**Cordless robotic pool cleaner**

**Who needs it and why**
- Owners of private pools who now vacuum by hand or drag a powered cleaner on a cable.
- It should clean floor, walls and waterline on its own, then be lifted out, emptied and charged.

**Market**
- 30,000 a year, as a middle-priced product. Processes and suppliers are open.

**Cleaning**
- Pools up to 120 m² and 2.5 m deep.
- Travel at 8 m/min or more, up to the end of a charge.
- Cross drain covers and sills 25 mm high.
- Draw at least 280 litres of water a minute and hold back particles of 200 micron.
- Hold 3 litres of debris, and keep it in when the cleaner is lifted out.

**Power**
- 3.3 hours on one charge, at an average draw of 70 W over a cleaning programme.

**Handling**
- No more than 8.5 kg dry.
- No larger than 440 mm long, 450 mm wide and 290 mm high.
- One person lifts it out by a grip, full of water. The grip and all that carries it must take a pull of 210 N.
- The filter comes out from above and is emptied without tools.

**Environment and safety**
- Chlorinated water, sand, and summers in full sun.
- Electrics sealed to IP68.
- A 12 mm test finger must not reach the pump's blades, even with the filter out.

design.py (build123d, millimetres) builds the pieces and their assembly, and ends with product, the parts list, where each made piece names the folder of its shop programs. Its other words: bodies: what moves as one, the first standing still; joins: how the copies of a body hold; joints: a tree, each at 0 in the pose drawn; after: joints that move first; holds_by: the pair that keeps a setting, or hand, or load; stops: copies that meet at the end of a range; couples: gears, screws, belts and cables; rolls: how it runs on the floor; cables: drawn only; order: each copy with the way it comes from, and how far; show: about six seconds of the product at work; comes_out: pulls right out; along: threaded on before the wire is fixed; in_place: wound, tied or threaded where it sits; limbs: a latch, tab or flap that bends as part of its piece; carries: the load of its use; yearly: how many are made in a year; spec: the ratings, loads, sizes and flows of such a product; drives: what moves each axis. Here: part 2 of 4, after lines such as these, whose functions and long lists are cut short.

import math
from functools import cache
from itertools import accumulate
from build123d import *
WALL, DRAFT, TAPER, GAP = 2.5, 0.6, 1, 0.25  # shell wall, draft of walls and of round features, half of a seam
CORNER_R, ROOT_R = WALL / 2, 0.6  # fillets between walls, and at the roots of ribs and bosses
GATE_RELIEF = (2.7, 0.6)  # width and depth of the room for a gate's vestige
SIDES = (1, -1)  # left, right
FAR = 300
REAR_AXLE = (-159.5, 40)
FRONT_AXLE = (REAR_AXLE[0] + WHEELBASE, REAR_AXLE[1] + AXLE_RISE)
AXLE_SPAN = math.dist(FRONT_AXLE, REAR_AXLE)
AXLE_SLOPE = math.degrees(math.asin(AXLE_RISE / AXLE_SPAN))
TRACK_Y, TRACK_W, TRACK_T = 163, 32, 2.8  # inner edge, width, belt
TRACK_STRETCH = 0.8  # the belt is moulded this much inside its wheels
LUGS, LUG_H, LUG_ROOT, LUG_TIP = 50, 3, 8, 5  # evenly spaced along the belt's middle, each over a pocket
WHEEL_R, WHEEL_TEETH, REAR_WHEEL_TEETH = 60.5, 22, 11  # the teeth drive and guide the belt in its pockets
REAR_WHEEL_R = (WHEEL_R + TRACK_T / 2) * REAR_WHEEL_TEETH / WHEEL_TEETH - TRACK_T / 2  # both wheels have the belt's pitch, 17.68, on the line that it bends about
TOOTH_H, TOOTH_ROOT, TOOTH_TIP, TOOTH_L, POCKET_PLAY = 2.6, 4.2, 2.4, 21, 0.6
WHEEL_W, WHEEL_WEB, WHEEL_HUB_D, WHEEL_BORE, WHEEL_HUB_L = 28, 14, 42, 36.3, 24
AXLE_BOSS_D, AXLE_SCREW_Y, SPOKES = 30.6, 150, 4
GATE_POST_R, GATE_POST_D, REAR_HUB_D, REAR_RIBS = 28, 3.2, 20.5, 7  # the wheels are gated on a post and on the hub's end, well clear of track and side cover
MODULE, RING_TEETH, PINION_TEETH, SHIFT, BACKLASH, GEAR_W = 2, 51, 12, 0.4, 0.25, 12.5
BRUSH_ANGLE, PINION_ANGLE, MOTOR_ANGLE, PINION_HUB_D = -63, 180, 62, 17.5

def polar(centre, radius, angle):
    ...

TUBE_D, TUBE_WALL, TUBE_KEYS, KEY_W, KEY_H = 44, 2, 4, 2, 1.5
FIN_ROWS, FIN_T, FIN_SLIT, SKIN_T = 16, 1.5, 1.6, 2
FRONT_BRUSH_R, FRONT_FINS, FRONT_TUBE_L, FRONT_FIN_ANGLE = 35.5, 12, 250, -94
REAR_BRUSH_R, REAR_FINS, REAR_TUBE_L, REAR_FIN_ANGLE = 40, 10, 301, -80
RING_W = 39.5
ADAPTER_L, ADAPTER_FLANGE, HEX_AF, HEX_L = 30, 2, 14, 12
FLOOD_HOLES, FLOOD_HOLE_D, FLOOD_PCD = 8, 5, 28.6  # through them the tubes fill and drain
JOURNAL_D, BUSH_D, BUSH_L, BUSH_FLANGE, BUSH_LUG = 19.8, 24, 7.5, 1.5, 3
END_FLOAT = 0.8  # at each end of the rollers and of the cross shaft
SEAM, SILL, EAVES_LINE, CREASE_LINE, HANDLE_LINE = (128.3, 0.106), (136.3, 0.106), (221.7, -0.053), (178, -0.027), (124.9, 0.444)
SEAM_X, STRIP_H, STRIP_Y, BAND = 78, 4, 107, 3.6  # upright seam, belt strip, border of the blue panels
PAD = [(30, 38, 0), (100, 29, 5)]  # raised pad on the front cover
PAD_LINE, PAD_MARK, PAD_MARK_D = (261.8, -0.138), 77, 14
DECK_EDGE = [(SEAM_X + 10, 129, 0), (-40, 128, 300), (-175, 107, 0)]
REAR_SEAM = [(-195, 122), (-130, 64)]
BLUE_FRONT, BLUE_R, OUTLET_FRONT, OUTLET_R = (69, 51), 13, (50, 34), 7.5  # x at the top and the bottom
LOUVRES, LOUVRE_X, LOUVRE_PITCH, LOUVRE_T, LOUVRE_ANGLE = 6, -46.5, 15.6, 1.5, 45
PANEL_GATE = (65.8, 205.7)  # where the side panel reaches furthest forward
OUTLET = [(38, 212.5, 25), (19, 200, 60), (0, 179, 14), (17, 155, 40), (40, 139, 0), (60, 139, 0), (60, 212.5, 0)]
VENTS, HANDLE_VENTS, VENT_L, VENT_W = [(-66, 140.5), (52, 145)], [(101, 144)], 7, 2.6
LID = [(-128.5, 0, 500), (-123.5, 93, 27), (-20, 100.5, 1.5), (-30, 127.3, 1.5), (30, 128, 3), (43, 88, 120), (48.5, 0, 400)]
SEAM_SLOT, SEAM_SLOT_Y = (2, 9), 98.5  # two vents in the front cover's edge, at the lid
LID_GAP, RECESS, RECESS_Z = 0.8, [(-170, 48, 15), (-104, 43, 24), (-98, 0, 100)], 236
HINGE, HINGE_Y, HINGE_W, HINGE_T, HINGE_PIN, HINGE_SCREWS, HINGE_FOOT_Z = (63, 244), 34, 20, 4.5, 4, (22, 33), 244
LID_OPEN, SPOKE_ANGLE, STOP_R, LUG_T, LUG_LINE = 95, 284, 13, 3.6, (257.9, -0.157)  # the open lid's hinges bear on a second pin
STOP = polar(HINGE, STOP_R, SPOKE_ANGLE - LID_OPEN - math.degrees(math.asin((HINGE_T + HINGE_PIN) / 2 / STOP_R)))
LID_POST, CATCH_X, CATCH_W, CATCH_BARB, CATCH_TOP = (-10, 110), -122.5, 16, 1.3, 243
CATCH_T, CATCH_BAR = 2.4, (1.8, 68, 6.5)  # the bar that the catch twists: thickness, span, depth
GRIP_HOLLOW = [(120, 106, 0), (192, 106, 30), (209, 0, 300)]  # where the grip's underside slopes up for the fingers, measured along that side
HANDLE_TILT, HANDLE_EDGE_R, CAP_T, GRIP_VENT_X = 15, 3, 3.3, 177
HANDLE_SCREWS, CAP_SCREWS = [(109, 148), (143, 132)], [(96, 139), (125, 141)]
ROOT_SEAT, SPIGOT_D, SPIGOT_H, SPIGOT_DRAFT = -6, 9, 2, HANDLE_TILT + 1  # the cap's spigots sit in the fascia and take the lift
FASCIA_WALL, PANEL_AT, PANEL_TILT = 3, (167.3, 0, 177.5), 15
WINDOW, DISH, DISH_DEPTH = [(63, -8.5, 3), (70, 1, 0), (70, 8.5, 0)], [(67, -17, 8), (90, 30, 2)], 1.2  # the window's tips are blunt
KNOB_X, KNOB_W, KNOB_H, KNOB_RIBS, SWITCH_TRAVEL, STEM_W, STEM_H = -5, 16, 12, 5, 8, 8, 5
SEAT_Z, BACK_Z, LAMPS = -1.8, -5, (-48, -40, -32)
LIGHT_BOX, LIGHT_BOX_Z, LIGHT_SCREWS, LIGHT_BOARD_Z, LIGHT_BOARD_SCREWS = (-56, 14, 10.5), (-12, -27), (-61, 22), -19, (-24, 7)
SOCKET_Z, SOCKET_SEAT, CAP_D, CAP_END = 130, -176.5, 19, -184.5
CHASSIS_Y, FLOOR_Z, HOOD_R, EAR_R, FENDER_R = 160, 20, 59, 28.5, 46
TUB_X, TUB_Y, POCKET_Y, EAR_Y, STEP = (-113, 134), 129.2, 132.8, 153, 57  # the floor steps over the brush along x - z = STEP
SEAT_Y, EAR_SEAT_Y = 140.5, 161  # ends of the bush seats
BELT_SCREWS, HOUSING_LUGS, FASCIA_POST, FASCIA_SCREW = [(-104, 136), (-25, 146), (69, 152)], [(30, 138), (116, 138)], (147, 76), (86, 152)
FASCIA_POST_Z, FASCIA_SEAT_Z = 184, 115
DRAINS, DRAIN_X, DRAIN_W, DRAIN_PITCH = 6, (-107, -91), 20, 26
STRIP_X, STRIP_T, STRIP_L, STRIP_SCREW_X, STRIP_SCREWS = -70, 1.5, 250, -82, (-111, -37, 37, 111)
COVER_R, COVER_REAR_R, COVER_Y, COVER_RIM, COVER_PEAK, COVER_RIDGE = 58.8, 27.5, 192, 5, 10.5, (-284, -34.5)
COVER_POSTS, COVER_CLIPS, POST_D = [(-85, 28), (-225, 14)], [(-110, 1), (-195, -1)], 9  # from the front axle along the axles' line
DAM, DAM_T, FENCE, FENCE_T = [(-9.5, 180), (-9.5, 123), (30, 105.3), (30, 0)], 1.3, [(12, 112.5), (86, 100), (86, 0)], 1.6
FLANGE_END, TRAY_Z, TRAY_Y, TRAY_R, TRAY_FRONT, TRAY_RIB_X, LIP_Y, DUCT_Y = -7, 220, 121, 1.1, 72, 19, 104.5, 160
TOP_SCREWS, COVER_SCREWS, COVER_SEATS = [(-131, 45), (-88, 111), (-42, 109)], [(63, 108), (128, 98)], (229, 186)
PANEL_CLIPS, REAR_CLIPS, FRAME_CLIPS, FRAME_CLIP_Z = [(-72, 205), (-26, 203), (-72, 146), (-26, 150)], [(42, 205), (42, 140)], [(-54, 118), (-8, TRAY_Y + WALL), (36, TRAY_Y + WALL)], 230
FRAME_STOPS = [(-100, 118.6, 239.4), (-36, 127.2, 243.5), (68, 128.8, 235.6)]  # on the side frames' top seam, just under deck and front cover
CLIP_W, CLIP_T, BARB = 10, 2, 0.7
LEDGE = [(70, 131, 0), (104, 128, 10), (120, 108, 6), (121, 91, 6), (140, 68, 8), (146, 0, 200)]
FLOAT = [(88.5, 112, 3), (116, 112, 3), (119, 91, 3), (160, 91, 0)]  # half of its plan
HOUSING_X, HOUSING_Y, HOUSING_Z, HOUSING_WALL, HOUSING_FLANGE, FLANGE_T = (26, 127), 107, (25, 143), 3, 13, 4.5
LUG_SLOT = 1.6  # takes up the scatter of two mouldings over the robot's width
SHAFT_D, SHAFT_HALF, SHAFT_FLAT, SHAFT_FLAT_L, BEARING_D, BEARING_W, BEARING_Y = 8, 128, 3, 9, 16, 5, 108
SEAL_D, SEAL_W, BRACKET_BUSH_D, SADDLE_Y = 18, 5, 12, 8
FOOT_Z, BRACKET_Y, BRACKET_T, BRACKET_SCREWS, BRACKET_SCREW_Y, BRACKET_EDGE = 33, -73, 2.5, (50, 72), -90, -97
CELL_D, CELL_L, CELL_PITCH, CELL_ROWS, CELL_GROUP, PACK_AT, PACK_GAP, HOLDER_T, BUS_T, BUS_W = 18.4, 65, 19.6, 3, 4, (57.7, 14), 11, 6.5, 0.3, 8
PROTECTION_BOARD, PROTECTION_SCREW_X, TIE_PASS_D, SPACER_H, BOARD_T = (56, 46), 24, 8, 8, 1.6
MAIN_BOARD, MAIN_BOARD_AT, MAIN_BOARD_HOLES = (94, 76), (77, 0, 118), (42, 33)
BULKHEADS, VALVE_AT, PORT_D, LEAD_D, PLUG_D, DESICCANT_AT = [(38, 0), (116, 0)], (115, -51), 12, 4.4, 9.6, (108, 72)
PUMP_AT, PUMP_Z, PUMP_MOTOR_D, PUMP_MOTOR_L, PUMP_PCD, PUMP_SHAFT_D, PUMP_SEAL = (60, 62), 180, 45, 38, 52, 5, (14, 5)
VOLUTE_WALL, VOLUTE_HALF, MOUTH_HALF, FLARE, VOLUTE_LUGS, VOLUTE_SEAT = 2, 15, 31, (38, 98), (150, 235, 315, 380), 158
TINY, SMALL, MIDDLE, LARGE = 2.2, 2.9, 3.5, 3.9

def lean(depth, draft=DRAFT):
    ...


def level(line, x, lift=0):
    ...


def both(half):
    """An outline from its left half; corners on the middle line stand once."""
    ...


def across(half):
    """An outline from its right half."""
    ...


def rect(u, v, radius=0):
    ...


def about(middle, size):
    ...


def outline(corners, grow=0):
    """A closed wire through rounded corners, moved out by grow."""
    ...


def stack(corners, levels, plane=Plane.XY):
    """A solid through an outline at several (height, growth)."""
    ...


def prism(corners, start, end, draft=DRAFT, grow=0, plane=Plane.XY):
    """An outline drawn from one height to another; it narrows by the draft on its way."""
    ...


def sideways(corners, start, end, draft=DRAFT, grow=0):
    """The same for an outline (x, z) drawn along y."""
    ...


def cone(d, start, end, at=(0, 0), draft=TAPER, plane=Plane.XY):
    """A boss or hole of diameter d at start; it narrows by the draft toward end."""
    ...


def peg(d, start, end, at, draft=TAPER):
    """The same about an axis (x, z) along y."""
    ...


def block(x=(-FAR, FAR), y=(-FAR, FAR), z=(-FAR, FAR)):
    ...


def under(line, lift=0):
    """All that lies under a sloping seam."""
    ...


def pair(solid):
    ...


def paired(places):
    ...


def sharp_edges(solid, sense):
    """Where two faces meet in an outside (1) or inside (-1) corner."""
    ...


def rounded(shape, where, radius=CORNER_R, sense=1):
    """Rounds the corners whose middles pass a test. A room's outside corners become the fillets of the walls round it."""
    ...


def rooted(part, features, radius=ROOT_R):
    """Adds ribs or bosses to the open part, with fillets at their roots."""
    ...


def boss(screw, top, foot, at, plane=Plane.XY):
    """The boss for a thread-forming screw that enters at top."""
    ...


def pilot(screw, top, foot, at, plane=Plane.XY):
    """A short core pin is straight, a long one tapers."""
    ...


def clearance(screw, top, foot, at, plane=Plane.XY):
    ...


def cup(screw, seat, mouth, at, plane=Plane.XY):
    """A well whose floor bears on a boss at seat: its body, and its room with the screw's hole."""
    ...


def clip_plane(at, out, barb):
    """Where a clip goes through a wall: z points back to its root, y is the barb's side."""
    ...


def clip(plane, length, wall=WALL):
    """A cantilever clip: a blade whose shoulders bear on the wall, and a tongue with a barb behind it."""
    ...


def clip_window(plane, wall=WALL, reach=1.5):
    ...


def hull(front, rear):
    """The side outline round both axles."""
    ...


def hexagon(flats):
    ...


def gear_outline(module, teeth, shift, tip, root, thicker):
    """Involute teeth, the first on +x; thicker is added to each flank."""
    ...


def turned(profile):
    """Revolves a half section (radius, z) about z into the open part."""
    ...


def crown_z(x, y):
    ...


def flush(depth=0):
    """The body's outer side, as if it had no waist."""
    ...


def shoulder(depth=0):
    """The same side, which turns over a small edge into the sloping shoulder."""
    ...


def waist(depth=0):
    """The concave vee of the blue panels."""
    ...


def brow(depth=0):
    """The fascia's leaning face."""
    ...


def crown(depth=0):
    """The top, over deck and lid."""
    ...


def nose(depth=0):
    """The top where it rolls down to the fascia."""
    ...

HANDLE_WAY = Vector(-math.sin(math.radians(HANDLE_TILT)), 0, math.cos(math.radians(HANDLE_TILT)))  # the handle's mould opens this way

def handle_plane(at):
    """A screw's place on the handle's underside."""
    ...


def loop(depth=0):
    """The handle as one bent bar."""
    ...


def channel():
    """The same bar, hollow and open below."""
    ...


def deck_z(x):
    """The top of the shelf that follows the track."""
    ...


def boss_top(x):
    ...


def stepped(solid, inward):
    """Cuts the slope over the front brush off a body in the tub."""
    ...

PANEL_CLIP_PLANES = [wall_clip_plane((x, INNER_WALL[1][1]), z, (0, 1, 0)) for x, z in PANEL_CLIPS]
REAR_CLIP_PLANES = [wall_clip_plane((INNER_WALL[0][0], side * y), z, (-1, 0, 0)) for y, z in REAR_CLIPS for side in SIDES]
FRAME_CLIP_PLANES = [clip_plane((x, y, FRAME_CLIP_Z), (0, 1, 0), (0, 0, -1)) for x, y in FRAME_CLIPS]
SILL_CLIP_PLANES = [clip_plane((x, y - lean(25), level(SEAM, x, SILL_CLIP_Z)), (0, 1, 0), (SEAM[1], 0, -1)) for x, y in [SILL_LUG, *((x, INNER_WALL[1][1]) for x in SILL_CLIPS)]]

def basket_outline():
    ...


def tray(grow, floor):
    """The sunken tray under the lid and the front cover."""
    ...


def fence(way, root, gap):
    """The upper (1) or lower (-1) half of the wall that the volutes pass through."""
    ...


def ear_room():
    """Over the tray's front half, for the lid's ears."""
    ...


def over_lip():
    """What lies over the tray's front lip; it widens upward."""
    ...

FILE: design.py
def make_top_frame():
    x = HINGE[0]
    cheeks = [about(side * HINGE_Y + way * (HINGE_W + LUG_T + 0.6) / 2, LUG_T) for side in SIDES for way in SIDES]
    under_deck = lambda at: abs(at.Z + WALL - crown_z(at.X, at.Y)) < 0.6
    on_lip = lambda at: at.X > TRAY_FRONT and abs(at.Y) < 1
    with BuildPart() as frame:
        # The deck behind and beside the lid
        add(crown() & flush())
        add([under(EAVES_LINE, GAP), rounded(crown(WALL) & flush(WALL), lambda at: at.X < 0 and at.Z > TRAY_Z)], mode=Mode.SUBTRACT)
        add(prism(both(DECK_EDGE + [(-190, DECK_EDGE[-1][1])]), 220, 262, grow=-GAP), mode=Mode.INTERSECT)
        add([prism(both(LID), 262, 225, grow=LID_GAP + 0.3), block(x=(LID[2][0], FAR))], mode=Mode.SUBTRACT)
        # The tray and its lip
        pad = prism(rect((TRAY_FRONT, TRAY_FRONT + 3.5), (-TRAY_Y, TRAY_Y)), TRAY_Z - 1, 255) & over_lip()  # gives the front wall draft over the lip
        add([(tray(WALL, TRAY_Z - WALL) + pad) & crown(1.2), prism(rect((TRAY_FRONT, FENCE[1][0] + 2), about(0, 2 * LIP_Y), 2), TRAY_Z - WALL, TRAY_Z, 0)])
        add(ear_room(), mode=Mode.SUBTRACT)
        fillet([edge for edge in sharp_edges(frame.part, -1) if under_deck(edge @ 0.5) or on_lip(edge @ 0.5)], CORNER_R)
        # In the tray stand the hinges' lugs, on ribs that spread the open lid's leverage
        standing = [prism(rect((STOP[0] - 4.2, x + 5), y), TRAY_Z - 1, STOP[1] + 3.5) & under(LUG_LINE) for y in cheeks]
        standing += [prism(rect((TRAY_RIB_X, TRAY_FRONT + 1.5), about(sum(y) / 2, 2.2)), TRAY_Z - 1, TRAY_Z + 13) for y in cheeks] + [prism(rect(about(TRAY_RIB_X, 2.2), about(0, 2 * TRAY_Y + 1)), TRAY_Z - 1, TRAY_Z + 14)]
        standing += [boss(SMALL, COVER_SEATS[0], TRAY_Z - 1, at) for at in paired(COVER_SCREWS[:1])]
        add(standing)
        add(rounded(tray(0.3, TRAY_Z) - standing, lambda at: at.Z < TRAY_Z + 0.1, TRAY_R), mode=Mode.SUBTRACT)
        add([prism(basket_outline(), TRAY_Z + 1, TRAY_Z - 4, 0, 0.5), block((CATCH_X - 0.1, CATCH_X + 4.9), about(0, CLIP_W + 2), (TRAY_Z - 4, TRAY_Z + 1))], mode=Mode.SUBTRACT)
        # Fence, screw bosses and clip tabs
        add(fence(1, TRAY_Z - 1, 0.4))
        fillet([edge for edge in frame.edges(Select.NEW) if edge.length > 10], ROOT_R)
        tabs = pair(prism(rect(about(FRAME_CLIPS[0][0], 20), (FRAME_CLIPS[0][1] - WALL + 0.2, FRAME_CLIPS[0][1] - 0.1)), FRAME_CLIP_Z - 5, 255, -DRAFT))
        add([solid & crown(1.2) for solid in [*tabs, *(boss(MIDDLE, TRAY_Z - WALL, 255, at) - tray(1, TRAY_Z - 1.5) for at in paired(TOP_SCREWS))]])
        add([cone(2.5, TRAY_Z + 0.5, TRAY_Z - 4, (TRAY_RIB_X + 4, y), 0) for y in (0, HINGE_Y, -HINGE_Y, 2 * HINGE_Y, -2 * HINGE_Y)], mode=Mode.SUBTRACT)  # let air up and water down
        add([*(peg(HINGE_PIN - 0.1, -60, 60, at, 0) for at in (HINGE, STOP)), *(pilot(SMALL, COVER_SEATS[0], TRAY_Z - 3, at) for at in paired(COVER_SCREWS[:1]))]
            + [pilot(MIDDLE, TRAY_Z - WALL, crown_z(*at) - 3.5, at) for at in paired(TOP_SCREWS)] + [half for plane in FRAME_CLIP_PLANES for half in pair(clip_window(plane))], mode=Mode.SUBTRACT)
    return frame.part


def blue_outline(front, radius, border):
    """The side panel or its scoop in side view, open to the rear."""
    return [(-FAR, level(SILL, -FAR, border)), (front[1], level(SILL, front[1], border), radius), (front[0], level(EAVES_LINE, front[0], -border), radius), (-FAR, level(EAVES_LINE, -FAR, -border))]


def rear_wedge(grow):
    return prism(both([(-FAR, REAR_SEAM[0][1]), *REAR_SEAM]), 100, 250, 0, grow)


def louvres():
    top, run = 225, 95
    feet = [(LOUVRE_X + k * LOUVRE_PITCH - (top - 215.5), top) for k in range(LOUVRES)]
    thick = LOUVRE_T / math.sin(math.radians(LOUVRE_ANGLE)) / 2
    return [sideways([(x - thick, z), (x + thick, z), (x + thick + run, z - run), (x - thick + run, z - run)], 176, 130, -DRAFT, -0.1) for x, z in feet]


@cache
def make_left_side_panel():
    scoop = lambda grow: sideways(blue_outline(OUTLET_FRONT, OUTLET_R, BAND), 176, 60, grow=grow + 0.1)
    with BuildPart() as panel:
        add((waist() - waist(WALL) - sideways(OUTLET, 180, 120, -DRAFT, -0.3)) & block(y=(60, FAR)) & sideways(blue_outline(OUTLET_FRONT, OUTLET_R, BAND), 176, 60, grow=5))
        add(block((-195, 80), (60, 180), (110, 240)) - scoop(0) - flush(WALL))  # the border, flush with the white frames
        add(((scoop(2) - scoop(0)) & block(x=(OUTLET[3][0], FAR))) - waist(WALL / 2))
        add([(blade & scoop(1)) - waist(WALL / 2) for blade in louvres()])
        add([clip(plane, 50) & waist(WALL / 2) for plane in PANEL_CLIP_PLANES])
        add(flush(), mode=Mode.INTERSECT)
        add(sideways(blue_outline(BLUE_FRONT, BLUE_R, GAP), 180, 70, 0), mode=Mode.INTERSECT)
        add(rear_wedge(GAP), mode=Mode.SUBTRACT)
    return panel.part


def make_rear_panel():
    axis, well = (0, SOCKET_Z), CAP_D + 1
    with BuildPart() as panel:
        add(waist() - waist(WALL))
        add([clip(plane, 45) & waist(WALL / 2) for plane in REAR_CLIP_PLANES] + [cone(well + 4, SOCKET_SEAT + WALL, -190, axis, -TAPER, Plane.YZ) & waist(1)])
        add((rear_wedge(-GAP) & under(EAVES_LINE, -GAP)) - under(SILL, GAP), mode=Mode.INTERSECT)
        add([cone(well, SOCKET_SEAT, -190, axis, -1, Plane.YZ), cone(12.2, -190, -170, axis, 0, Plane.YZ)], mode=Mode.SUBTRACT)  # M12 charging socket
    return panel.part


def vent(at, start=200, end=265):
    return prism(rect(about(at[0], VENT_L), about(at[1], VENT_W), 0.8), start, end, 0)


def frame_stop(x, y, z):
    """A rib that reaches under the neighbour's edge, so that the frame can't rise off its barbs."""
    profile = [(y - 4.5, z - 2.5), (y - 4.5, z - 0.1), (y + 0.7, z), (y + 0.7, z + 4), (y + 26, z + 4), (y + 26, z - 8.3)]
    return prism(profile, x - 2, x + 2, 0, plane=Plane.YZ) & sideways(rect(about(x, 1.8), about(z, 20)), y + 27, y - 5) & shoulder(WALL / 2)


@cache
def make_left_side_frame():
    """Shoulder, pillar and bottom strip round the blue panel."""
    with BuildPart() as frame:
        add(shoulder() - shoulder(WALL))
        add([clip(plane, 50) & shoulder(WALL / 2) for plane in FRAME_CLIP_PLANES])
        add(sideways([(-FAR, level(SEAM, -FAR, STRIP_H + GAP)), (SEAM_X - GAP, level(SEAM, SEAM_X, STRIP_H + GAP)), (SEAM_X - GAP, FAR), (-FAR, FAR)], 176, 100), mode=Mode.INTERSECT)
        add([sideways(blue_outline(BLUE_FRONT, BLUE_R, -GAP), 176, 90, 0), block(y=(-FAR, STRIP_Y + 2 * GAP), z=(0, 225)), *(vent(at, crown_z(*at) - 12) for at in VENTS)], mode=Mode.SUBTRACT)
        add(prism(both(DECK_EDGE + [(-190, DECK_EDGE[-1][1])]), 226, 270, 0, GAP) - [plane * block((-9, 9), (-3.5, 1.5), (-8, 40)) for plane in FRAME_CLIP_PLANES], mode=Mode.SUBTRACT)
        add([clip(plane, 50) & flush(WALL / 2) for plane in SILL_CLIP_PLANES] + [frame_stop(*at) for at in FRAME_STOPS])
        add(block(about(PANEL_GATE[0], 2.4), (0, FAR), about(PANEL_GATE[1], 7)) & flush(WALL / 2), mode=Mode.SUBTRACT)  # behind the seam, for the vestige of the blue panel's gate
    return frame.part


def mirrored(part):
    with BuildPart() as other:
        add(part)
        mirror(about=Plane.XZ, mode=Mode.REPLACE)
    return other.part


def make_right_side_panel():
    return mirrored(make_left_side_panel())


def make_right_side_frame():
    return mirrored(make_left_side_frame())


PANEL = Plane(PANEL_AT, x_dir=(0, 1, 0), z_dir=(math.cos(math.radians(PANEL_TILT)), 0, math.sin(math.radians(PANEL_TILT))))
FASCIA_SEAT = deck_z(FASCIA_SCREW[0]) + 3
LEDGE_T = FASCIA_WALL * math.hypot(1, HANDLE_LINE[1])


def behind_seam():
    return sideways([(-FAR, 0), (SEAM_X + GAP - lean(137), 0), (SEAM_X + GAP + lean(FAR - 137), FAR), (-FAR, FAR)], -FAR, FAR, 0)


def make_fascia():
    with BuildPart() as fascia:
        add(brow() & under(HANDLE_LINE))
        add([under(SEAM), behind_seam(), brow(FASCIA_WALL) & under(HANDLE_LINE, -LEDGE_T)], mode=Mode.SUBTRACT)
        fillet(list(sharp_edges(fascia.part, -1)), FASCIA_WALL / 2)
        add(prism(across(DISH), -DISH_DEPTH - 14, 4, -12, -3, PANEL) - brow(DISH_DEPTH), mode=Mode.SUBTRACT)
        add([prism(across(WINDOW), -16, 4, 0, 0.15, PANEL), prism(both(LEDGE), 140, 205, -DRAFT)], mode=Mode.SUBTRACT)
        # Posts and seats under the ledge
        hanging = [cone(8.6, FASCIA_SEAT, 170, at, -2) for at in paired([FASCIA_SCREW])] + [cone(9.5, FASCIA_POST_Z, 195, at, -1) for at in paired([FASCIA_POST])]
        hanging += [cone(SPIGOT_D + 2.5, ROOT_SEAT, -1, draft=-20, plane=handle_plane(at)) for at in paired(CAP_SCREWS)] + [boss(SMALL, COVER_SEATS[1] - 11.5, 190, at) for at in paired(COVER_SCREWS[1:])]
        add([solid & under(HANDLE_LINE, -1) for solid in hanging] + [boss(SMALL, COVER_SEATS[1], 176, at) - under(HANDLE_LINE, -1) for at in paired(COVER_SCREWS[1:])])
        add([cone(5, FASCIA_SEAT + 15, 175, at, -2) + pilot(LARGE, FASCIA_SEAT, FASCIA_SEAT + 16, at) for at in paired([FASCIA_SCREW])]
            + [cone(8, FASCIA_POST_Z + WALL, 200, at, -1) + clearance(LARGE, FASCIA_POST_Z - 1, 190, at) for at in paired([FASCIA_POST])]
            + [cone(d, start, 2, draft=-SPIGOT_DRAFT, plane=handle_plane(at)) for d, start in ((LARGE + 0.5, ROOT_SEAT), (SPIGOT_D + 0.1, -SPIGOT_H - 0.2)) for at in paired(CAP_SCREWS)]
            + [pilot(SMALL, COVER_SEATS[1], COVER_SEATS[1] - 9.5, at) for at in paired(COVER_SCREWS[1:])], mode=Mode.SUBTRACT)
    return fascia.part


def grip_hollow(grow=0):
    plane = Plane((0, 0, HANDLE_LINE[0]), x_dir=(1, 0, HANDLE_LINE[1]), z_dir=(-HANDLE_LINE[1], 0, 1))
    return stack(both(GRIP_HOLLOW), [(-6, 5 + grow), (30, grow - 25)], plane)


def make_handle():
    planes = [handle_plane(at) for at in paired(HANDLE_SCREWS)]
    with BuildPart() as handle:
        add(channel())
        add([boss(LARGE, handle_seat(plane), 70, (0, 0), plane) & loop(WALL / 2) for plane in planes])
        add([under(HANDLE_LINE, CAP_T + 2 * GAP), grip_hollow(CAP_T + 2 * GAP), block(x=(-FAR, SEAM_X + GAP))], mode=Mode.SUBTRACT)
        add([pilot(LARGE, handle_seat(plane), handle_seat(plane) + 14.5, (0, 0), plane) for plane in planes], mode=Mode.SUBTRACT)
        vents = [Plane((*at, 228), x_dir=(0, 1, 0), z_dir=HANDLE_WAY) * prism(rect(about(0, VENT_W), about(0, VENT_L), 0.8), -8, 10, 0) for at in paired(HANDLE_VENTS)]
        vents += [Plane((GRIP_VENT_X, 0, 238), x_dir=(0, 1, 0), z_dir=HANDLE_WAY) * prism(rect(about(0, VENT_L), about(0, VENT_W), 0.8), -5, 5, 0)]
        add(vents, mode=Mode.SUBTRACT)
    return handle.part


def handle_seat(plane):
    """How far over the underside the handle's boss meets the cap's well."""
    return round((208.5 - plane.origin.Z) / HANDLE_WAY.Z + (plane.origin.X - HANDLE_SCREWS[0][0]) / 12)


def make_handle_cap():
    wells = [cup(LARGE, handle_seat(plane), 0, (0, 0), plane) for plane in map(handle_plane, paired(HANDLE_SCREWS))]
    with BuildPart() as cap:
        add(loop() & (under(HANDLE_LINE, CAP_T) + grip_hollow(CAP_T)))
        rooted(cap, [body for body, _ in wells] + [boss(LARGE, 13, 1, (0, 0), handle_plane(at)) for at in paired(CAP_SCREWS)])
        add([under(HANDLE_LINE), grip_hollow(), block(x=(-FAR, SEAM_X + GAP))], mode=Mode.SUBTRACT)
        add([cone(SPIGOT_D, -SPIGOT_H, 1.2, draft=-SPIGOT_DRAFT, plane=handle_plane(at)) for at in paired(CAP_SCREWS)])
        add([room for _, room in wells] + [pilot(LARGE, -SPIGOT_H, 14, (0, 0), handle_plane(at)) for at in paired(CAP_SCREWS)], mode=Mode.SUBTRACT)
    return cap.part


def cover_skin():
    """The front cover's face with its raised pad."""
    return nose() + (stack(both(PAD), [(232, 14), (262, -12)]) & under(PAD_LINE))


def seam_slot():
    (x0, y0, _), (x1, y1, _) = LID[4:6]
    x = x0 + (x1 - x0) * (SEAM_SLOT_Y - y0) / (y1 - y0)
    return Pos(x, SEAM_SLOT_Y) * Rot(0, 0, math.degrees(math.atan2(x0 - x1, y1 - y0))) * prism(rect((-3, LID_GAP + SEAM_SLOT[0]), about(0, SEAM_SLOT[1]), 0.8), 240, 255, -DRAFT)


def make_front_cover():
    edge = [(20, 128.6, 0), (80, 128.6, 100), (118, 124.5, 60), (146, 114.5, 30), (162, 92, 30), (168, 0, 0)]
    cups = [cup(SMALL, seat, 250, at) for place, seat in zip(COVER_SCREWS, COVER_SEATS) for at in paired([place])]
    with BuildPart() as cover:
        add(cover_skin() - nose(WALL))
        add([body & nose(WALL / 2) for body, _ in cups])
        add(prism(both(edge), 170, 265, grow=0.6), mode=Mode.INTERSECT)
        add([under(HANDLE_LINE, GAP), prism(both(LID), 265, 225, 3, LID_GAP + 1.4), block(x=(-FAR, LID[4][0])), *(room for _, room in cups)], mode=Mode.SUBTRACT)
        add(pair(seam_slot()), mode=Mode.SUBTRACT)
        mark = Plane((PAD_MARK, 0, level(PAD_LINE, PAD_MARK)), z_dir=(-PAD_LINE[1], 0, 1))
        add(cone(PAD_MARK_D, -0.4, 1, draft=-20, plane=mark) - cone(PAD_MARK_D - 1.6, -0.5, 1.1, draft=20, plane=mark), mode=Mode.SUBTRACT)
    return cover.part


def recess(grow=0):
    scoop = prism(both(RECESS), 262, RECESS_Z - grow, 10, 2 + grow)
    return scoop.fillet(7 + grow, scoop.faces().sort_by(Axis.Z)[0].edges())


CATCH_AXIS = (CATCH_X + CLIP_T / 2, RECESS_Z - CATCH_BAR[2] / 2)


def catch():
    """A rocker on a bar that twists: a finger in the recess draws its top back, and its barb leaves the tray."""
    x, z, foot = CATCH_X, TRAY_Z - WALL - 0.3, RECESS_Z - CATCH_BAR[2]
    profile = [(x, foot + 1), (x + 0.1, z), (x - CATCH_BARB, z), (x - CATCH_BARB, z - 0.6), (x + 1.3, z - 4.8), (x + CLIP_T - 0.2, z - 4.8), (x + CLIP_T, foot + 1)]
    tongue = sideways(profile, -CLIP_W, CLIP_W, 0) & prism(rect(about(x, 10), about(0, CLIP_W + 0.6)), foot + 2, z - 6, 1)
    bar = prism(rect(about(CATCH_AXIS[0], CATCH_BAR[0]), about(0, CATCH_BAR[1] + 10)), RECESS_Z, foot)
    return tongue + bar + [prism(rect(about(CATCH_AXIS[0], CATCH_T), about(0, CATCH_W)), RECESS_Z, end) for end in (foot, CATCH_TOP)]


def make_lid():
    screws = paired([(x, HINGE_Y) for x in HINGE_SCREWS])
    with BuildPart() as lid:
        add(crown() - [crown(WALL) - recess(WALL), recess()])
        add(prism(both(LID), 230, 262, grow=0.15), mode=Mode.INTERSECT)
        # Bosses, stop posts, the catch, and ribs of which the middle one keeps the basket down
        add(prism(rect((-140, CATCH_X + 5), about(0, CATCH_BAR[1]), 2), RECESS_Z + 2, RECESS_Z - 5, 0), mode=Mode.SUBTRACT)
        under_side = [boss(SMALL, HINGE_FOOT_Z, 262, at) for at in screws] + [cone(8, TRAY_Z, 262, at, -TAPER) - cone(5, TRAY_Z - 1, 262, at) for at in paired([LID_POST])]
        under_side += [prism(rect((-90, 8), about(y, 1.2)), crown_z(-90, y) - 7, 262, -DRAFT) for y in (-60, 0, 60)]
        under_side += [prism(rect((-40, HINGE_SCREWS[1]), about(side * HINGE_Y + way * 2.5, 1.4)), HINGE_FOOT_Z, 262, -DRAFT) for side in SIDES for way in SIDES]
        add([solid & crown(WALL / 2) for solid in under_side] + [catch()])
        add([pilot(SMALL, HINGE_FOOT_Z, HINGE_FOOT_Z + 9.5, at) for at in screws], mode=Mode.SUBTRACT)
    return lid.part

def make_lid_hinge():
    """A gooseneck that swings under the front cover's edge."""
    inner, start, end, eye, flank = 18.5, 180, SPOKE_ANGLE, 4.2, HINGE_T / 2
    outer, foot, tail, half = inner + HINGE_T, HINGE_FOOT_Z, HINGE_SCREWS[0] - 5, HINGE_W / 2
    heel = start + math.degrees(math.asin(HINGE_T / outer))
    arc = lambda r, a, b: (*polar(HINGE, r / math.cos(math.radians(b - a) / 2), (a + b) / 2), r)
    spoke = lambda r, off: polar(polar(HINGE, r, end), off, end + 90)
    shape = [(tail, foot), (tail, foot - HINGE_T), polar(HINGE, outer, heel), arc(outer, heel + 1, end), spoke(outer, flank), spoke(0, flank), spoke(0, -flank), spoke(inner, -flank), arc(inner, start + 3, end - 9), (HINGE[0] - inner, foot)]
    with BuildPart() as hinge:
        add(stack(shape, [(-half, -lean(half)), (0, 0), (half, -lean(half))], Plane.XZ))
        add([peg(2 * eye, 0, side * half, HINGE, 1) for side in SIDES])
        add([*(peg(HINGE_PIN + 0.2, 0, side * half, HINGE, -DRAFT) for side in SIDES), *(clearance(SMALL, foot + 1, foot - HINGE_T - 1, (x, 0)) for x in HINGE_SCREWS)], mode=Mode.SUBTRACT)
    return hinge.part


def make_side_cover():
    """Along x lie the axles, the front one at the origin; z points out."""
    to_local = lambda corners: [(*Vector(u - FRONT_AXLE[0], v - FRONT_AXLE[1]).rotate(Axis.Z, -AXLE_SLOPE).to_tuple()[:2], r) for u, v, r in corners]
    edge = to_local(hull(COVER_R, COVER_REAR_R))
    ridge = [(COVER_RIDGE[1] + 0.5, -0.5, 0.5), (COVER_RIDGE[1] + 0.5, 0.5, 0.5), (COVER_RIDGE[0] - 0.5, 0.5, 0.5), (COVER_RIDGE[0] - 0.5, -0.5, 0.5)]
    skin = lambda depth: Solid.make_loft([Pos(0, 0, -bool(depth)) * outline(edge, -depth), Pos(0, 0, COVER_RIM - depth) * outline(edge, -depth - 0.3), Pos(0, 0, COVER_PEAK - depth) * outline(ridge)], True)
    posts, seat = paired(COVER_POSTS), CHASSIS_Y - COVER_Y
    with BuildPart() as cover:
        add(skin(0) - skin(WALL))
        # Posts and clips
        standing = [cone(POST_D + 1.6, seat, 12, at, -TAPER) + cone(POST_D, seat + 1, seat - 8, at) - cone(6.4, seat - 9, 12, at) for at in posts]
        standing += [clip(clip_plane((along, 0, POCKET_Y - COVER_Y), (0, 0, 1), (way, 0, 0)), 72, POCKET_Y - TUB_Y - 0.2) for along, way in COVER_CLIPS]
        add([solid - (block(z=(0, FAR)) - skin(WALL / 2)) for solid in standing])
    return cover.part


# ---------------------------------------------------------------- control strip and socket


def make_panel_window():
    travel = about(KNOB_X + SWITCH_TRAVEL / 2, SWITCH_TRAVEL)
    round_slot = lambda width, height, radius: rect((travel[0] - width / 2, travel[1] + width / 2), about(0, height), radius)
    with BuildPart() as window:
        add(prism(across(WINDOW), -16, 3, 0, 0, PANEL) & brow(DISH_DEPTH - 0.1))
        add(prism(across(WINDOW), -16, 3, 0, 3, PANEL) & brow(FASCIA_WALL + 0.06))  # bonding flange
        add(brow(FASCIA_WALL + 1.6), mode=Mode.SUBTRACT)
        add([prism(round_slot(KNOB_W + 2, KNOB_H + 1, 2), -3.5, BACK_Z, 0, 0, PANEL), *(boss(TINY, LIGHT_BOX_Z[0], -3, (x, 0), PANEL) & brow(3) for x in LIGHT_SCREWS)])
        add([prism(round_slot(KNOB_W + 0.6, KNOB_H + 0.6, 2.3), SEAT_Z, 3, 0, 0, PANEL), prism(round_slot(STEM_W, STEM_H + 0.4, 0.5), 0, -8, 0, 0, PANEL)]
            + [pilot(TINY, LIGHT_BOX_Z[0], LIGHT_BOX_Z[0] + 5.5, (x, 0), PANEL) for x in LIGHT_SCREWS], mode=Mode.SUBTRACT)
    return window.part


CARRIER_X, CARRIER_Z, CARRIER_T, MAGNET_X, LIGHT_FLANGE_T = -5.5, BACK_Z - 1.4, 4, -13.5, 1.6


def make_slider():
    with BuildPart() as slider:
        with BuildSketch(Plane.XY.offset(SEAT_Z)):
            RectangleRounded(KNOB_W, KNOB_H, 2)
        extrude(amount=2.3)
        with BuildSketch(slider.faces().sort_by(Axis.Z)[-1]), GridLocations(2.6, 1, KNOB_RIBS, 1):
            Rectangle(1.3, KNOB_H - 1.6)
        extrude(amount=0.7)
        with BuildSketch(Plane.XY.offset(SEAT_Z)):  # stem
            RectangleRounded(STEM_W, STEM_H, 0.8)
        extrude(amount=CARRIER_Z - 0.8 - SEAT_Z, taper=DRAFT)
        add(pilot(TINY, CARRIER_Z - 0.8, SEAT_Z + 0.8, (0, 0)), mode=Mode.SUBTRACT)
    return slider.part


SLIDER_PAD, SLIDER_PAD_HOLE, SLIDER_PAD_T = rect(about(0, 15), about(0, 12), 1), rect(about(0, STEM_W + 0.4), about(0, STEM_H + 0.4), 0.8), 2


def make_slider_pad():
    """Closed-cell foam, squeezed by 30% against the window's back: about 5 N keep the switch set."""
    with BuildPart() as pad:
        with BuildSketch():
            add(Face(outline(SLIDER_PAD), [outline(SLIDER_PAD_HOLE)]))
        extrude(amount=SLIDER_PAD_T)
    return pad.part


def make_magnet_carrier():
    with BuildPart() as carrier:
        with BuildSketch(), Locations((CARRIER_X, 0)):
            RectangleRounded(26, 11, 2)
        extrude(amount=-CARRIER_T)
        with BuildSketch():
            RectangleRounded(STEM_W + 0.1, STEM_H + 0.1, 0.8)
        extrude(amount=-0.8, mode=Mode.SUBTRACT)
        add(block(about(0, STEM_W + 0.1), about(0, GATE_RELIEF[0]), (0, -0.8 - GATE_RELIEF[1])), mode=Mode.SUBTRACT)  # for the gate's vestige on the slider's stem, either way round
        add([clearance(TINY, 0, -CARRIER_T, (0, 0)), cone(5, -2.4, -CARRIER_T, draft=0), cone(6.1, -1, -CARRIER_T, (MAGNET_X, 0), 0)], mode=Mode.SUBTRACT)
    return carrier.part


LIGHT_ROOM, LIGHT_WALL, LIGHT_LEDGE = rect(LIGHT_BOX[:2], about(0, 2 * LIGHT_BOX[2]), 3), 1.9, 1.4


def make_light_box():
    """A clear cup in which the light board is potted. The board lies on a ledge all round, which keeps the resin from the lamps."""
    front, back = LIGHT_BOX_Z
    with BuildPart() as box:
        add(prism(LIGHT_ROOM, front, back))
        with BuildSketch(Plane.XY.offset(front)), Locations((sum(LIGHT_SCREWS) / 2, 0)):
            SlotCenterToCenter(LIGHT_SCREWS[1] - LIGHT_SCREWS[0], 7)
        extrude(amount=-LIGHT_FLANGE_T)
        add([prism(LIGHT_ROOM, LIGHT_BOARD_Z, back - 1, -DRAFT, -LIGHT_WALL), prism(LIGHT_ROOM, LIGHT_BOARD_Z, front - 1.6, grow=-LIGHT_WALL - LIGHT_LEDGE)], mode=Mode.SUBTRACT)
        add([boss(TINY, LIGHT_BOARD_Z, front - 1, (x, 0)) for x in LIGHT_BOARD_SCREWS])
        add([pilot(TINY, LIGHT_BOARD_Z, front - 1.4, (x, 0)) for x in LIGHT_BOARD_SCREWS] + [clearance(TINY, front + 1, front - 4, (x, 0)) for x in LIGHT_SCREWS], mode=Mode.SUBTRACT)
    return box.part


def board(size, *holes):
    with BuildPart() as plate:
        with BuildSketch():
            Rectangle(*size)
            for places, d in holes:
                with Locations(places):
                    Circle(d / 2, mode=Mode.SUBTRACT)
        extrude(amount=BOARD_T)
    return plate.part


LIGHT_BOARD, LIGHT_BOARD_X, LIGHT_LEAD_X = (65, 16), sum(LIGHT_BOX[:2]) / 2, -14
HALL_X = KNOB_X + MAGNET_X + SWITCH_TRAVEL + 4  # 10 mT when the switch is off, under 0.5 when it is on; the sensor works between 7 and 1
LIGHT_BOARD_HOLES = [(x - LIGHT_BOARD_X, 0) for x in LIGHT_BOARD_SCREWS]
MAIN_BOARD_SCREWS = [(u * MAIN_BOARD_HOLES[0], v * MAIN_BOARD_HOLES[1]) for u in SIDES for v in SIDES]
TIES, PROTECTION_SCREWS = ([(side * x, 0) for side in SIDES] for x in (CELL_PITCH / 2, PROTECTION_SCREW_X))


def make_light_board():
    return board(LIGHT_BOARD, (LIGHT_BOARD_HOLES, 2.7))


def make_potting():
    top = LIGHT_BOARD_Z - BOARD_T
    with BuildPart() as resin:
        add(prism(LIGHT_ROOM, LIGHT_BOARD_Z, LIGHT_BOX_Z[1] + 0.5, -DRAFT, -LIGHT_WALL))
        add(block(about(LIGHT_BOARD_X, LIGHT_BOARD[0]), about(0, LIGHT_BOARD[1]), (LIGHT_BOARD_Z, top)), mode=Mode.SUBTRACT)
        add([cone(4.2, top, top - 1.85, (x, 0), 0) for x in LIGHT_BOARD_SCREWS] + [cone(LEAD_D, top, -30, (LIGHT_LEAD_X, 0), 0)], mode=Mode.SUBTRACT)
    return resin.part


def make_charging_socket():
    """Keyed two-pole socket with an M12 x 1.5 body; its sealing face is z = 0."""
    with BuildPart() as socket:
        turned([(0, -14), (6, -14), (6, 0), (7.5, 0), (7.5, 4.5), (7, 5), (4.5, 5), (4.5, -3), (0, -3)])
        with Locations((0, 4.2, 1)):
            Box(1.6, 2, 8)
        with Locations((-1.8, 0, 0), (1.8, 0, 0)):
            Cylinder(0.75, 7)
    return socket.part


def make_socket_cap():
    length, r = SOCKET_SEAT - CAP_END, CAP_D / 2
    with BuildPart() as cap:
        turned([(7.15, 0.1), (r - 0.4, 0.1), (r - 0.4, length - 2.5), (r + 0.2, length - 2.5), (r + 0.2, length, 0.8), (0, length), (0, 5.2), (7.15, 5.2)])
    return cap.part


FLOAT_Z = PUMP_Z + VOLUTE_HALF + VOLUTE_WALL


def make_float():
    """Closed-cell foam between the volutes and the front cover, over the gearmotor. The flooded robot weighs 7 N, 4 on the front axle and 3 on the rear."""
    with BuildPart() as foam:
        add(prism(both(FLOAT), FLOAT_Z, 255, TAPER))
        add(nose(WALL), mode=Mode.INTERSECT)
    return foam.part


# ---------------------------------------------------------------- tracks and wheels


def track_runs(out):
    """The track's loop at a distance from the wheels' drums, from under the rear axle forward: (length, centre, radius, angle, curved)."""
    rear, front, spread = REAR_WHEEL_R + out, WHEEL_R + out, math.asin((WHEEL_R - REAR_WHEEL_R) / AXLE_SPAN)
    straight, (bottom, top) = AXLE_SPAN * math.cos(spread), about(AXLE_SLOPE, 180 + 2 * math.degrees(spread))
    return [(straight, REAR_AXLE, rear, bottom, False), (front * (math.pi + 2 * spread), FRONT_AXLE, front, bottom, True),
            (straight, FRONT_AXLE, front, top, False), (rear * (math.pi - 2 * spread), REAR_AXLE, rear, top, True)]


def track_length(out):
    return sum(run[0] for run in track_runs(out))


def on_track(distance, out):
    """A point of that loop, and the angle of its outward normal."""
    distance %= track_length(out)
    for length, centre, radius, angle, curved in track_runs(out):
        if distance <= length:
            turn = angle + curved * math.degrees(distance / radius)
            return polar(polar(centre, radius, turn), (not curved) * distance, turn + 90), turn
        distance -= length


def lug_places():
    """On the belt's middle line as moulded; the first stands ahead of the front axle, on a tooth."""
    middle = TRACK_T / 2 - TRACK_STRETCH
    straight, _, _, bottom, _ = track_runs(middle)[0]
    return [on_track(straight - (WHEEL_R + middle) * math.radians(bottom) + k * track_length(middle) / LUGS, middle) for k in range(LUGS)]


REAR_WHEEL_ANGLE = min((angle for _, angle in lug_places()), key=lambda angle: abs(angle - 180))


def wedge(foot, height, root, tip):
    """A lug, tooth or pocket that stands on x = foot."""
    sunk = (root + (root - tip) / height) / 2
    return [(foot - 1, -sunk), (foot + height, -tip / 2), (foot + height, tip / 2), (foot - 1, sunk)]


def make_track():
    """In side view, from its middle along z."""
    drum = lambda out: Face(outline(hull(WHEEL_R + out - TRACK_STRETCH, REAR_WHEEL_R + out - TRACK_STRETCH)))
    places = [Location(*place) for place in lug_places()]
    with BuildPart() as track:
        with BuildSketch():
            add(drum(TRACK_T))
            with Locations(places):
                Polygon(*wedge(TRACK_T / 2, LUG_H, LUG_ROOT, LUG_TIP), align=None)
            add(drum(0), mode=Mode.SUBTRACT)
        extrude(amount=TRACK_W / 2, both=True)
        with BuildSketch(), Locations(places):  # their shut ends keep the track from walking off
            Polygon(*wedge(-TRACK_T / 2, TRACK_T, TOOTH_ROOT + 2 * POCKET_PLAY, TOOTH_TIP + 2 * POCKET_PLAY), align=None)
        extrude(amount=TOOTH_L / 2 + POCKET_PLAY, both=True, mode=Mode.SUBTRACT)
    return track.part


WHEEL_SPLIT = TRACK_W / 2  # the track's middle, where the wheels' moulds part


def toothed_rim(radius, teeth):
    """The outside of a wheel: a drum with a row of teeth, and notches in its inner edge."""
    half = TOOTH_L / 2
    turned([(0, 0), (radius - 0.7, 0), (radius - lean(WHEEL_SPLIT - 0.5, TAPER), 0.5), (radius, WHEEL_SPLIT), (radius - lean(WHEEL_W - WHEEL_SPLIT, TAPER), WHEEL_W), (0, WHEEL_W)])
    with PolarLocations(0, teeth):
        add(stack(wedge(radius, TOOTH_H, TOOTH_ROOT, TOOTH_TIP), [(WHEEL_SPLIT - half, -lean(half)), (WHEEL_SPLIT, 0), (WHEEL_SPLIT + half, -lean(half))]))
    with PolarLocations(radius, 2 * teeth, 90 / teeth):
        Box(2, 4.5, 6, mode=Mode.SUBTRACT)


def make_drive_wheel():
    """The large wheel with its ring gear."""
    pitch, rim, web = MODULE * RING_TEETH / 2, WHEEL_R - WALL, WHEEL_WEB + 3
    root, tip = pitch + MODULE * (1.25 + SHIFT), pitch - MODULE * (0.9 - SHIFT)
    spaces = Solid.make_loft([Pos(0, 0, z) * gear_outline(MODULE, RING_TEETH, SHIFT, root + more, tip + more, BACKLASH / 2 + more) for z, more in ((-1, lean(WHEEL_WEB + 1)), (WHEEL_WEB, 0))], True)
    with BuildPart() as wheel:
        toothed_rim(WHEEL_R, WHEEL_TEETH)
        add([spaces, cone(2 * rim + 0.5, WHEEL_W + 1, web), cone(2 * rim + 0.5, -1, WHEEL_WEB) - cone(2 * root + 3.8, -2, WHEEL_WEB + 1, draft=-TAPER)], mode=Mode.SUBTRACT)
        add([cone(WHEEL_HUB_D, WHEEL_SPLIT, end) for end in (0, WHEEL_HUB_L)] + [cone(GATE_POST_D, WHEEL_W, web - 1, (GATE_POST_R, 0), -TAPER)])
        with PolarLocations(0, SPOKES):
            add([prism(rect((WHEEL_HUB_D / 2 - 2, rim + 0.8), about(side * 8, 1.8)), web - 1, WHEEL_HUB_L) for side in SIDES])
        with BuildSketch(Plane.XY.offset(WHEEL_WEB)), PolarLocations(36, SPOKES, 180 / SPOKES):
            SlotOverall(26, 20, rotation=90)
        extrude(amount=3, mode=Mode.SUBTRACT)
        add([cone(WHEEL_BORE, 0, WHEEL_HUB_L), cone(WHEEL_BORE + 1.2, 0, 0.7, draft=45)], mode=Mode.SUBTRACT)
    return wheel.part


def axle_boss_d(y):
    return AXLE_BOSS_D - 2 * lean(y - POCKET_Y + 1, TAPER)


def make_wheel_bush():
    """. Two lugs straddle a rib of the chassis."""
    back, end, r = CHASSIS_Y - 0.5 - TRACK_Y, WHEEL_HUB_L + 0.3, (WHEEL_BORE - 0.3) / 2
    inner = lambda z: axle_boss_d(TRACK_Y + z) / 2 + 0.08
    with BuildPart() as bush:
        turned([(inner(back) + 0.5, back), (WHEEL_HUB_D / 2, back), (WHEEL_HUB_D / 2, -0.3), (r, -0.3), (r - lean(end, TAPER), end - 0.5), (r - lean(end, TAPER) - 0.5, end), (inner(end), end), (inner(back), back + 0.5)])
        with Locations([(18, side * 2.1, back - 1.5) for side in SIDES]):
            Box(3.5, 2.2, 3)
    return bush.part


def make_wheel_disc():
    top = WHEEL_HUB_L + 0.3
    stem, room = cup(LARGE, AXLE_SCREW_Y - TRACK_Y, top + WALL, (0, 0))
    with BuildPart() as disc:
        turned([(0, top), (10.2, top), (10.2, top - 3), (12, top - 3), (12.45, top - 2.5), (12.45, top), (23, top), (23, top + WALL, 1), (0, top + WALL)])
        add(stem)
        add(room, mode=Mode.SUBTRACT)
    return disc.part


def journal(shoulder, end):
    """A journal from its shoulder inward (-z), and the hexagon that turns a roller's adapter."""
    add([cone(JOURNAL_D, shoulder + 0.5, end), stack(hexagon(HEX_AF), [(end + 0.5, 0), (end - HEX_L + 0.6, -lean(HEX_L)), (end - HEX_L, -0.6)])])
    add([cone(14.2, end + WALL, 40, draft=-TAPER), cup(LARGE, end - HEX_L, end, (0, 0))[1]], mode=Mode.SUBTRACT)


REAR_HEX_Y, FRONT_HEX_Y = (length / 2 + ADAPTER_FLANGE + 0.2 for length in (REAR_TUBE_L, FRONT_TUBE_L))
SHOULDER_Z, GEAR_Z = SEAT_Y + BUSH_FLANGE + END_FLOAT - TRACK_Y, -0.5


def make_rear_wheel():
    shoulder = EAR_SEAT_Y + BUSH_FLANGE + END_FLOAT - TRACK_Y
    ribs = PolarLocations(0, REAR_RIBS) * prism(rect((8, REAR_WHEEL_R - 1.5), about(0, 2)), 2, 14)
    room = cone(2 * (REAR_WHEEL_R - 2.3), WHEEL_W + 1, 3) - [cone(REAR_HUB_D, 2, WHEEL_W + 2), *ribs]
    with BuildPart() as wheel:
        toothed_rim(REAR_WHEEL_R, REAR_WHEEL_TEETH)
        add([rounded(room, lambda at: at.Z < WHEEL_W, 1), cone(BUSH_D + 6, shoulder, -1, draft=-20)], mode=Mode.SUBTRACT)
        journal(shoulder, REAR_HEX_Y - TRACK_Y)
    return wheel.part


def pinion_head():
    """Twelve teeth on a stem, down to the shoulder that runs against the bush."""
    pitch = MODULE * PINION_TEETH / 2
    tip, root = pitch + MODULE * (1 + SHIFT), pitch - MODULE * (1.25 - SHIFT)
    add(Solid.make_loft([Pos(0, 0, z) * gear_outline(MODULE, PINION_TEETH, SHIFT, tip - less, root - less, -BACKLASH / 2 - less) for z, less in ((GEAR_Z, 0), (GEAR_W, lean(GEAR_W)))], True))
    add(cone(23.6, GEAR_Z, SHOULDER_Z))


def make_brush_gear():
    with BuildPart() as gear:
        pinion_head()
        journal(SHOULDER_Z, FRONT_HEX_Y - TRACK_Y)
    return gear.part


def make_brush_stub():
    """Carries the front brush's idle end."""
    with BuildPart() as stub:
        add(cone(26, SHOULDER_Z, SHOULDER_Z + WALL, draft=0))
        journal(SHOULDER_Z, FRONT_HEX_Y - TRACK_Y)
    return stub.part


def d_hole(d, flat, start, end):
    """A bore with a flat on +x."""
    return cone(d, start, end, draft=TAPER) & prism(rect((-d, flat), (-d, d)), start, end)


def make_drive_pinion():
    """Its socket takes the shaft's two flats."""
    seat = SHAFT_HALF - TRACK_Y
    mouth = seat - SHAFT_FLAT_L + 0.5
    socket = d_hole(SHAFT_D + 0.25, SHAFT_FLAT + 0.12, mouth, seat)
    with BuildPart() as pinion:
        pinion_head()
        add([cone(JOURNAL_D, SHOULDER_Z + 0.5, seat), cone(PINION_HUB_D, seat + 1, mouth)])
        add([cone(14.2, seat + 3, 40, draft=-TAPER), cone(4.5, seat - 1, seat + 4, draft=0), socket & socket.mirror(Plane.YZ), cone(SHAFT_D + 1, mouth, mouth + 0.5, draft=45)], mode=Mode.SUBTRACT)
    return pinion.part


def make_bush():
    """A lug keys it to the chassis, and the journal's shoulder keeps it in."""
    r, bore = BUSH_D / 2 + 0.05, JOURNAL_D / 2  # the journal's taper gives 0.3 of play
    with BuildPart() as bush:
        turned([(bore, -BUSH_L + 0.1), (r - 0.5, -BUSH_L + 0.1), (r - 0.15, -BUSH_L + 0.6), (r - lean(4), -4), (r, 0), (r + 2, 0), (r + 2, BUSH_FLANGE), (bore + 0.6, BUSH_FLANGE), (bore + lean(BUSH_L + 1, TAPER), BUSH_FLANGE - 0.5)])
        add(prism(rect((r - 1, r + 1.7), about(0, BUSH_LUG)), 0.5, -BUSH_LUG))
    return bush.part


# ---------------------------------------------------------------- rollers

TUBE_BORE = TUBE_D / 2 - TUBE_WALL


def tube(length):
    """An extruded tube with keys along its bore."""
    with BuildPart() as profile:
        with BuildSketch():
            Circle(TUBE_D / 2)
            Circle(TUBE_BORE, mode=Mode.SUBTRACT)
            with PolarLocations(TUBE_BORE, TUBE_KEYS):
                Rectangle(2 * KEY_H, KEY_W)
        extrude(amount=length / 2, both=True)
    return profile.part


def make_front_tube():
    return tube(FRONT_TUBE_L)


def make_rear_tube():
    return tube(REAR_TUBE_L)


def make_roller_adapter():
    """Cemented into the tube, whose end is z = 0."""
    r, floor, end = TUBE_BORE - 0.05, ADAPTER_FLANGE + 0.2 - HEX_L, ADAPTER_FLANGE - ADAPTER_L
    with BuildPart() as adapter:
        turned([(0, ADAPTER_FLANGE), (TUBE_D / 2, ADAPTER_FLANGE), (TUBE_D / 2, 0), (r, 0), (r, -3), (r - 0.45, end + 0.8), (r - 1, end), (r - 2.2, end), (r - 2.7, -0.4), (0, -0.4)])
        with PolarLocations(0, TUBE_KEYS):
            add(prism(rect((r - 4, r + 1), about(0, KEY_W + 0.15)), -0.4, end - 1, -DRAFT), mode=Mode.SUBTRACT)
            add(prism(rect((r - KEY_H - 0.5, r + 1), about(0, KEY_W + 0.15)), 0, -1, 0), mode=Mode.SUBTRACT)
        add([prism(hexagon(HEX_AF), 0, floor - WALL, grow=2.5), boss(LARGE, end, floor - 1, (0, 0))])
        with PolarLocations(0, TUBE_KEYS, 180 / TUBE_KEYS):
            add(prism(rect((3, r - 1.5), about(0, 1.8)), 0, end + 6))
        add([stack(hexagon(HEX_AF), [(floor, 0), (ADAPTER_FLANGE - 0.5, 0.14), (ADAPTER_FLANGE, 0.6)]), pilot(LARGE, floor, end, (0, 0))], mode=Mode.SUBTRACT)
        with PolarLocations(FLOOD_PCD / 2, FLOOD_HOLES, 180 / FLOOD_HOLES):
            add(cone(FLOOD_HOLE_D, ADAPTER_FLANGE, -1, draft=0), mode=Mode.SUBTRACT)
    return adapter.part


def brush(radius, fins, length):
    """A sleeve with rows of slit fins."""
    root, pitch = TUBE_D / 2 + SKIN_T, (length + FIN_SLIT) / fins
    with BuildSketch(Plane.XZ) as row:
        with Locations((root, 0)):
            Rectangle(3, length)
        with Locations(((radius + root - 1.5) / 2, 0)), GridLocations(1, pitch, 1, fins):
            RectangleRounded(radius - root + 1.5, pitch - FIN_SLIT, 1.2)
    comb = extrude(row.sketch, FIN_T / 2, both=True)
    with BuildPart() as skin:
        Cylinder(root, length + 0.4)
        Cylinder(TUBE_D / 2 - 0.5, length + 0.4, mode=Mode.SUBTRACT)  # stretched over its tube
        with PolarLocations(0, FIN_ROWS):
            add(comb)
    return skin.part


def make_front_brush():
    return brush(FRONT_BRUSH_R, FRONT_FINS, FRONT_TUBE_L - 0.4)


def make_rear_brush():
    return brush(REAR_BRUSH_R, REAR_FINS, REAR_TUBE_L - 2 * RING_W - 1.4)


def make_foam_ring():
    """Open-cell PVA sponge: it soaks full, grips tiles and gives no lift."""
    with BuildPart() as ring:
        turned(rect((TUBE_D / 2 - 1.2, REAR_BRUSH_R), about(0, RING_W), 3))
    return ring.part


# ---------------------------------------------------------------- underside

STRIP_SECTION = [(STRIP_X + u, z) for u, z in across([(STRIP_T / 2, 0.8), (STRIP_T / 2, FLOOR_Z - STRIP_T), (3.5, FLOOR_Z - STRIP_T), (3.5, FLOOR_Z)])]
CLAMP_Z = FLOOR_Z - STRIP_T + 0.3
CARRIER_SEAT = CLAMP_Z - 1.6


def make_floor_strip():
    with BuildPart() as strip:
        with BuildSketch(Plane.XZ):
            Polygon(*STRIP_SECTION, align=None)
        extrude(amount=STRIP_L / 2, both=True)
    return strip.part


DRAIN_FLAP = rect((DRAIN_X[0] - 4, STRIP_X - 5), about(0, DRAINS * DRAIN_PITCH + 6), 2)
DRAIN_FLAP_HOLES, DRAIN_FLAP_HOLE_D = [(STRIP_SCREW_X, y) for y in STRIP_SCREWS[1:3]], 6


def make_drain_flap():
    """Sucked shut at work."""
    with BuildPart() as flap:
        with BuildSketch():
            add(Face(outline(DRAIN_FLAP)))
            with Locations(DRAIN_FLAP_HOLES):
                Circle(DRAIN_FLAP_HOLE_D / 2, mode=Mode.SUBTRACT)
        extrude(amount=STRIP_T)
    return flap.part


def make_strip_carrier():
    """Clamps strip and flap."""
    places = [(STRIP_SCREW_X, y) for y in STRIP_SCREWS]
    with BuildPart() as carrier:
        add(prism(rect((STRIP_SCREW_X - 6, STRIP_X + 6), about(0, STRIP_L + 7), 2), CLAMP_Z, CLAMP_Z - WALL))
        add(prism(rect(about(STRIP_X, STRIP_T + 0.2), about(0, STRIP_L + 0.4)), CLAMP_Z + 1, CLAMP_Z - WALL - 1, 0), mode=Mode.SUBTRACT)
        add([cone(5.8, CLAMP_Z - 1, FLOOR_Z, at, 0) for at in places])
        add([clearance(SMALL, 10, FLOOR_Z, at) + cone(6.2, 10, CARRIER_SEAT, at, 0) for at in places], mode=Mode.SUBTRACT)
    return carrier.part


# ---------------------------------------------------------------- sealed housing

HOUSING = rect(HOUSING_X, (-HOUSING_Y, HOUSING_Y), 8)
INSERTS = [(PACK_AT[0] + x, PACK_AT[1] + y) for x, y in TIES] + [(x, BRACKET_SCREW_Y) for x in BRACKET_SCREWS]
SEAL_Y, BEARING_SEAT_D, SEAL_SEAT_D = BEARING_Y + BEARING_W + 0.3, BEARING_D - 0.05, SEAL_D - 0.05
SEAT_END = SEAL_Y + SEAL_W


def cradle(axle, r, y, x, drop):
    """A rib from the floor that clears a round part by 0.3; its top lies drop under the axle."""
    rib = prism(rect(x, about(y, 1.4)), axle[1] - drop, HOUSING_Z[0] + 1, -DRAFT)
    return stepped(rib, 3) - peg(2 * r + 0.6, y - 3, y + 3, axle, 0)


def lug(x, y):
    """A well that is screwed on a boss of the chassis: its body and its room. The front ones pilot on their bosses.
    The right ones are slotted across the robot, so the left front one alone sets the housing sideways."""
    seat, top, bore = boss_top(x), HOUSING_Z[1], 2 * LARGE + 0.7
    oblong = lambda d, start, end, draft: prism(rect(about(x, d), about(y, d + LUG_SLOT), d / 2), start, end, draft) if y < 0 else cone(d, start, end, (x, y), draft)
    body = oblong(bore + 3.6, seat, top, -TAPER)
    if x == HOUSING_LUGS[-1][0]:
        body += oblong(bore + 3.6, seat, seat - 2, TAPER) - oblong(2.1 * LARGE + 0.25, seat, seat - 2, -TAPER)
    return body, oblong(bore, seat + WALL, top + 1, -TAPER) + oblong(LARGE + 0.6, seat - 1, seat + WALL + 1, 0)
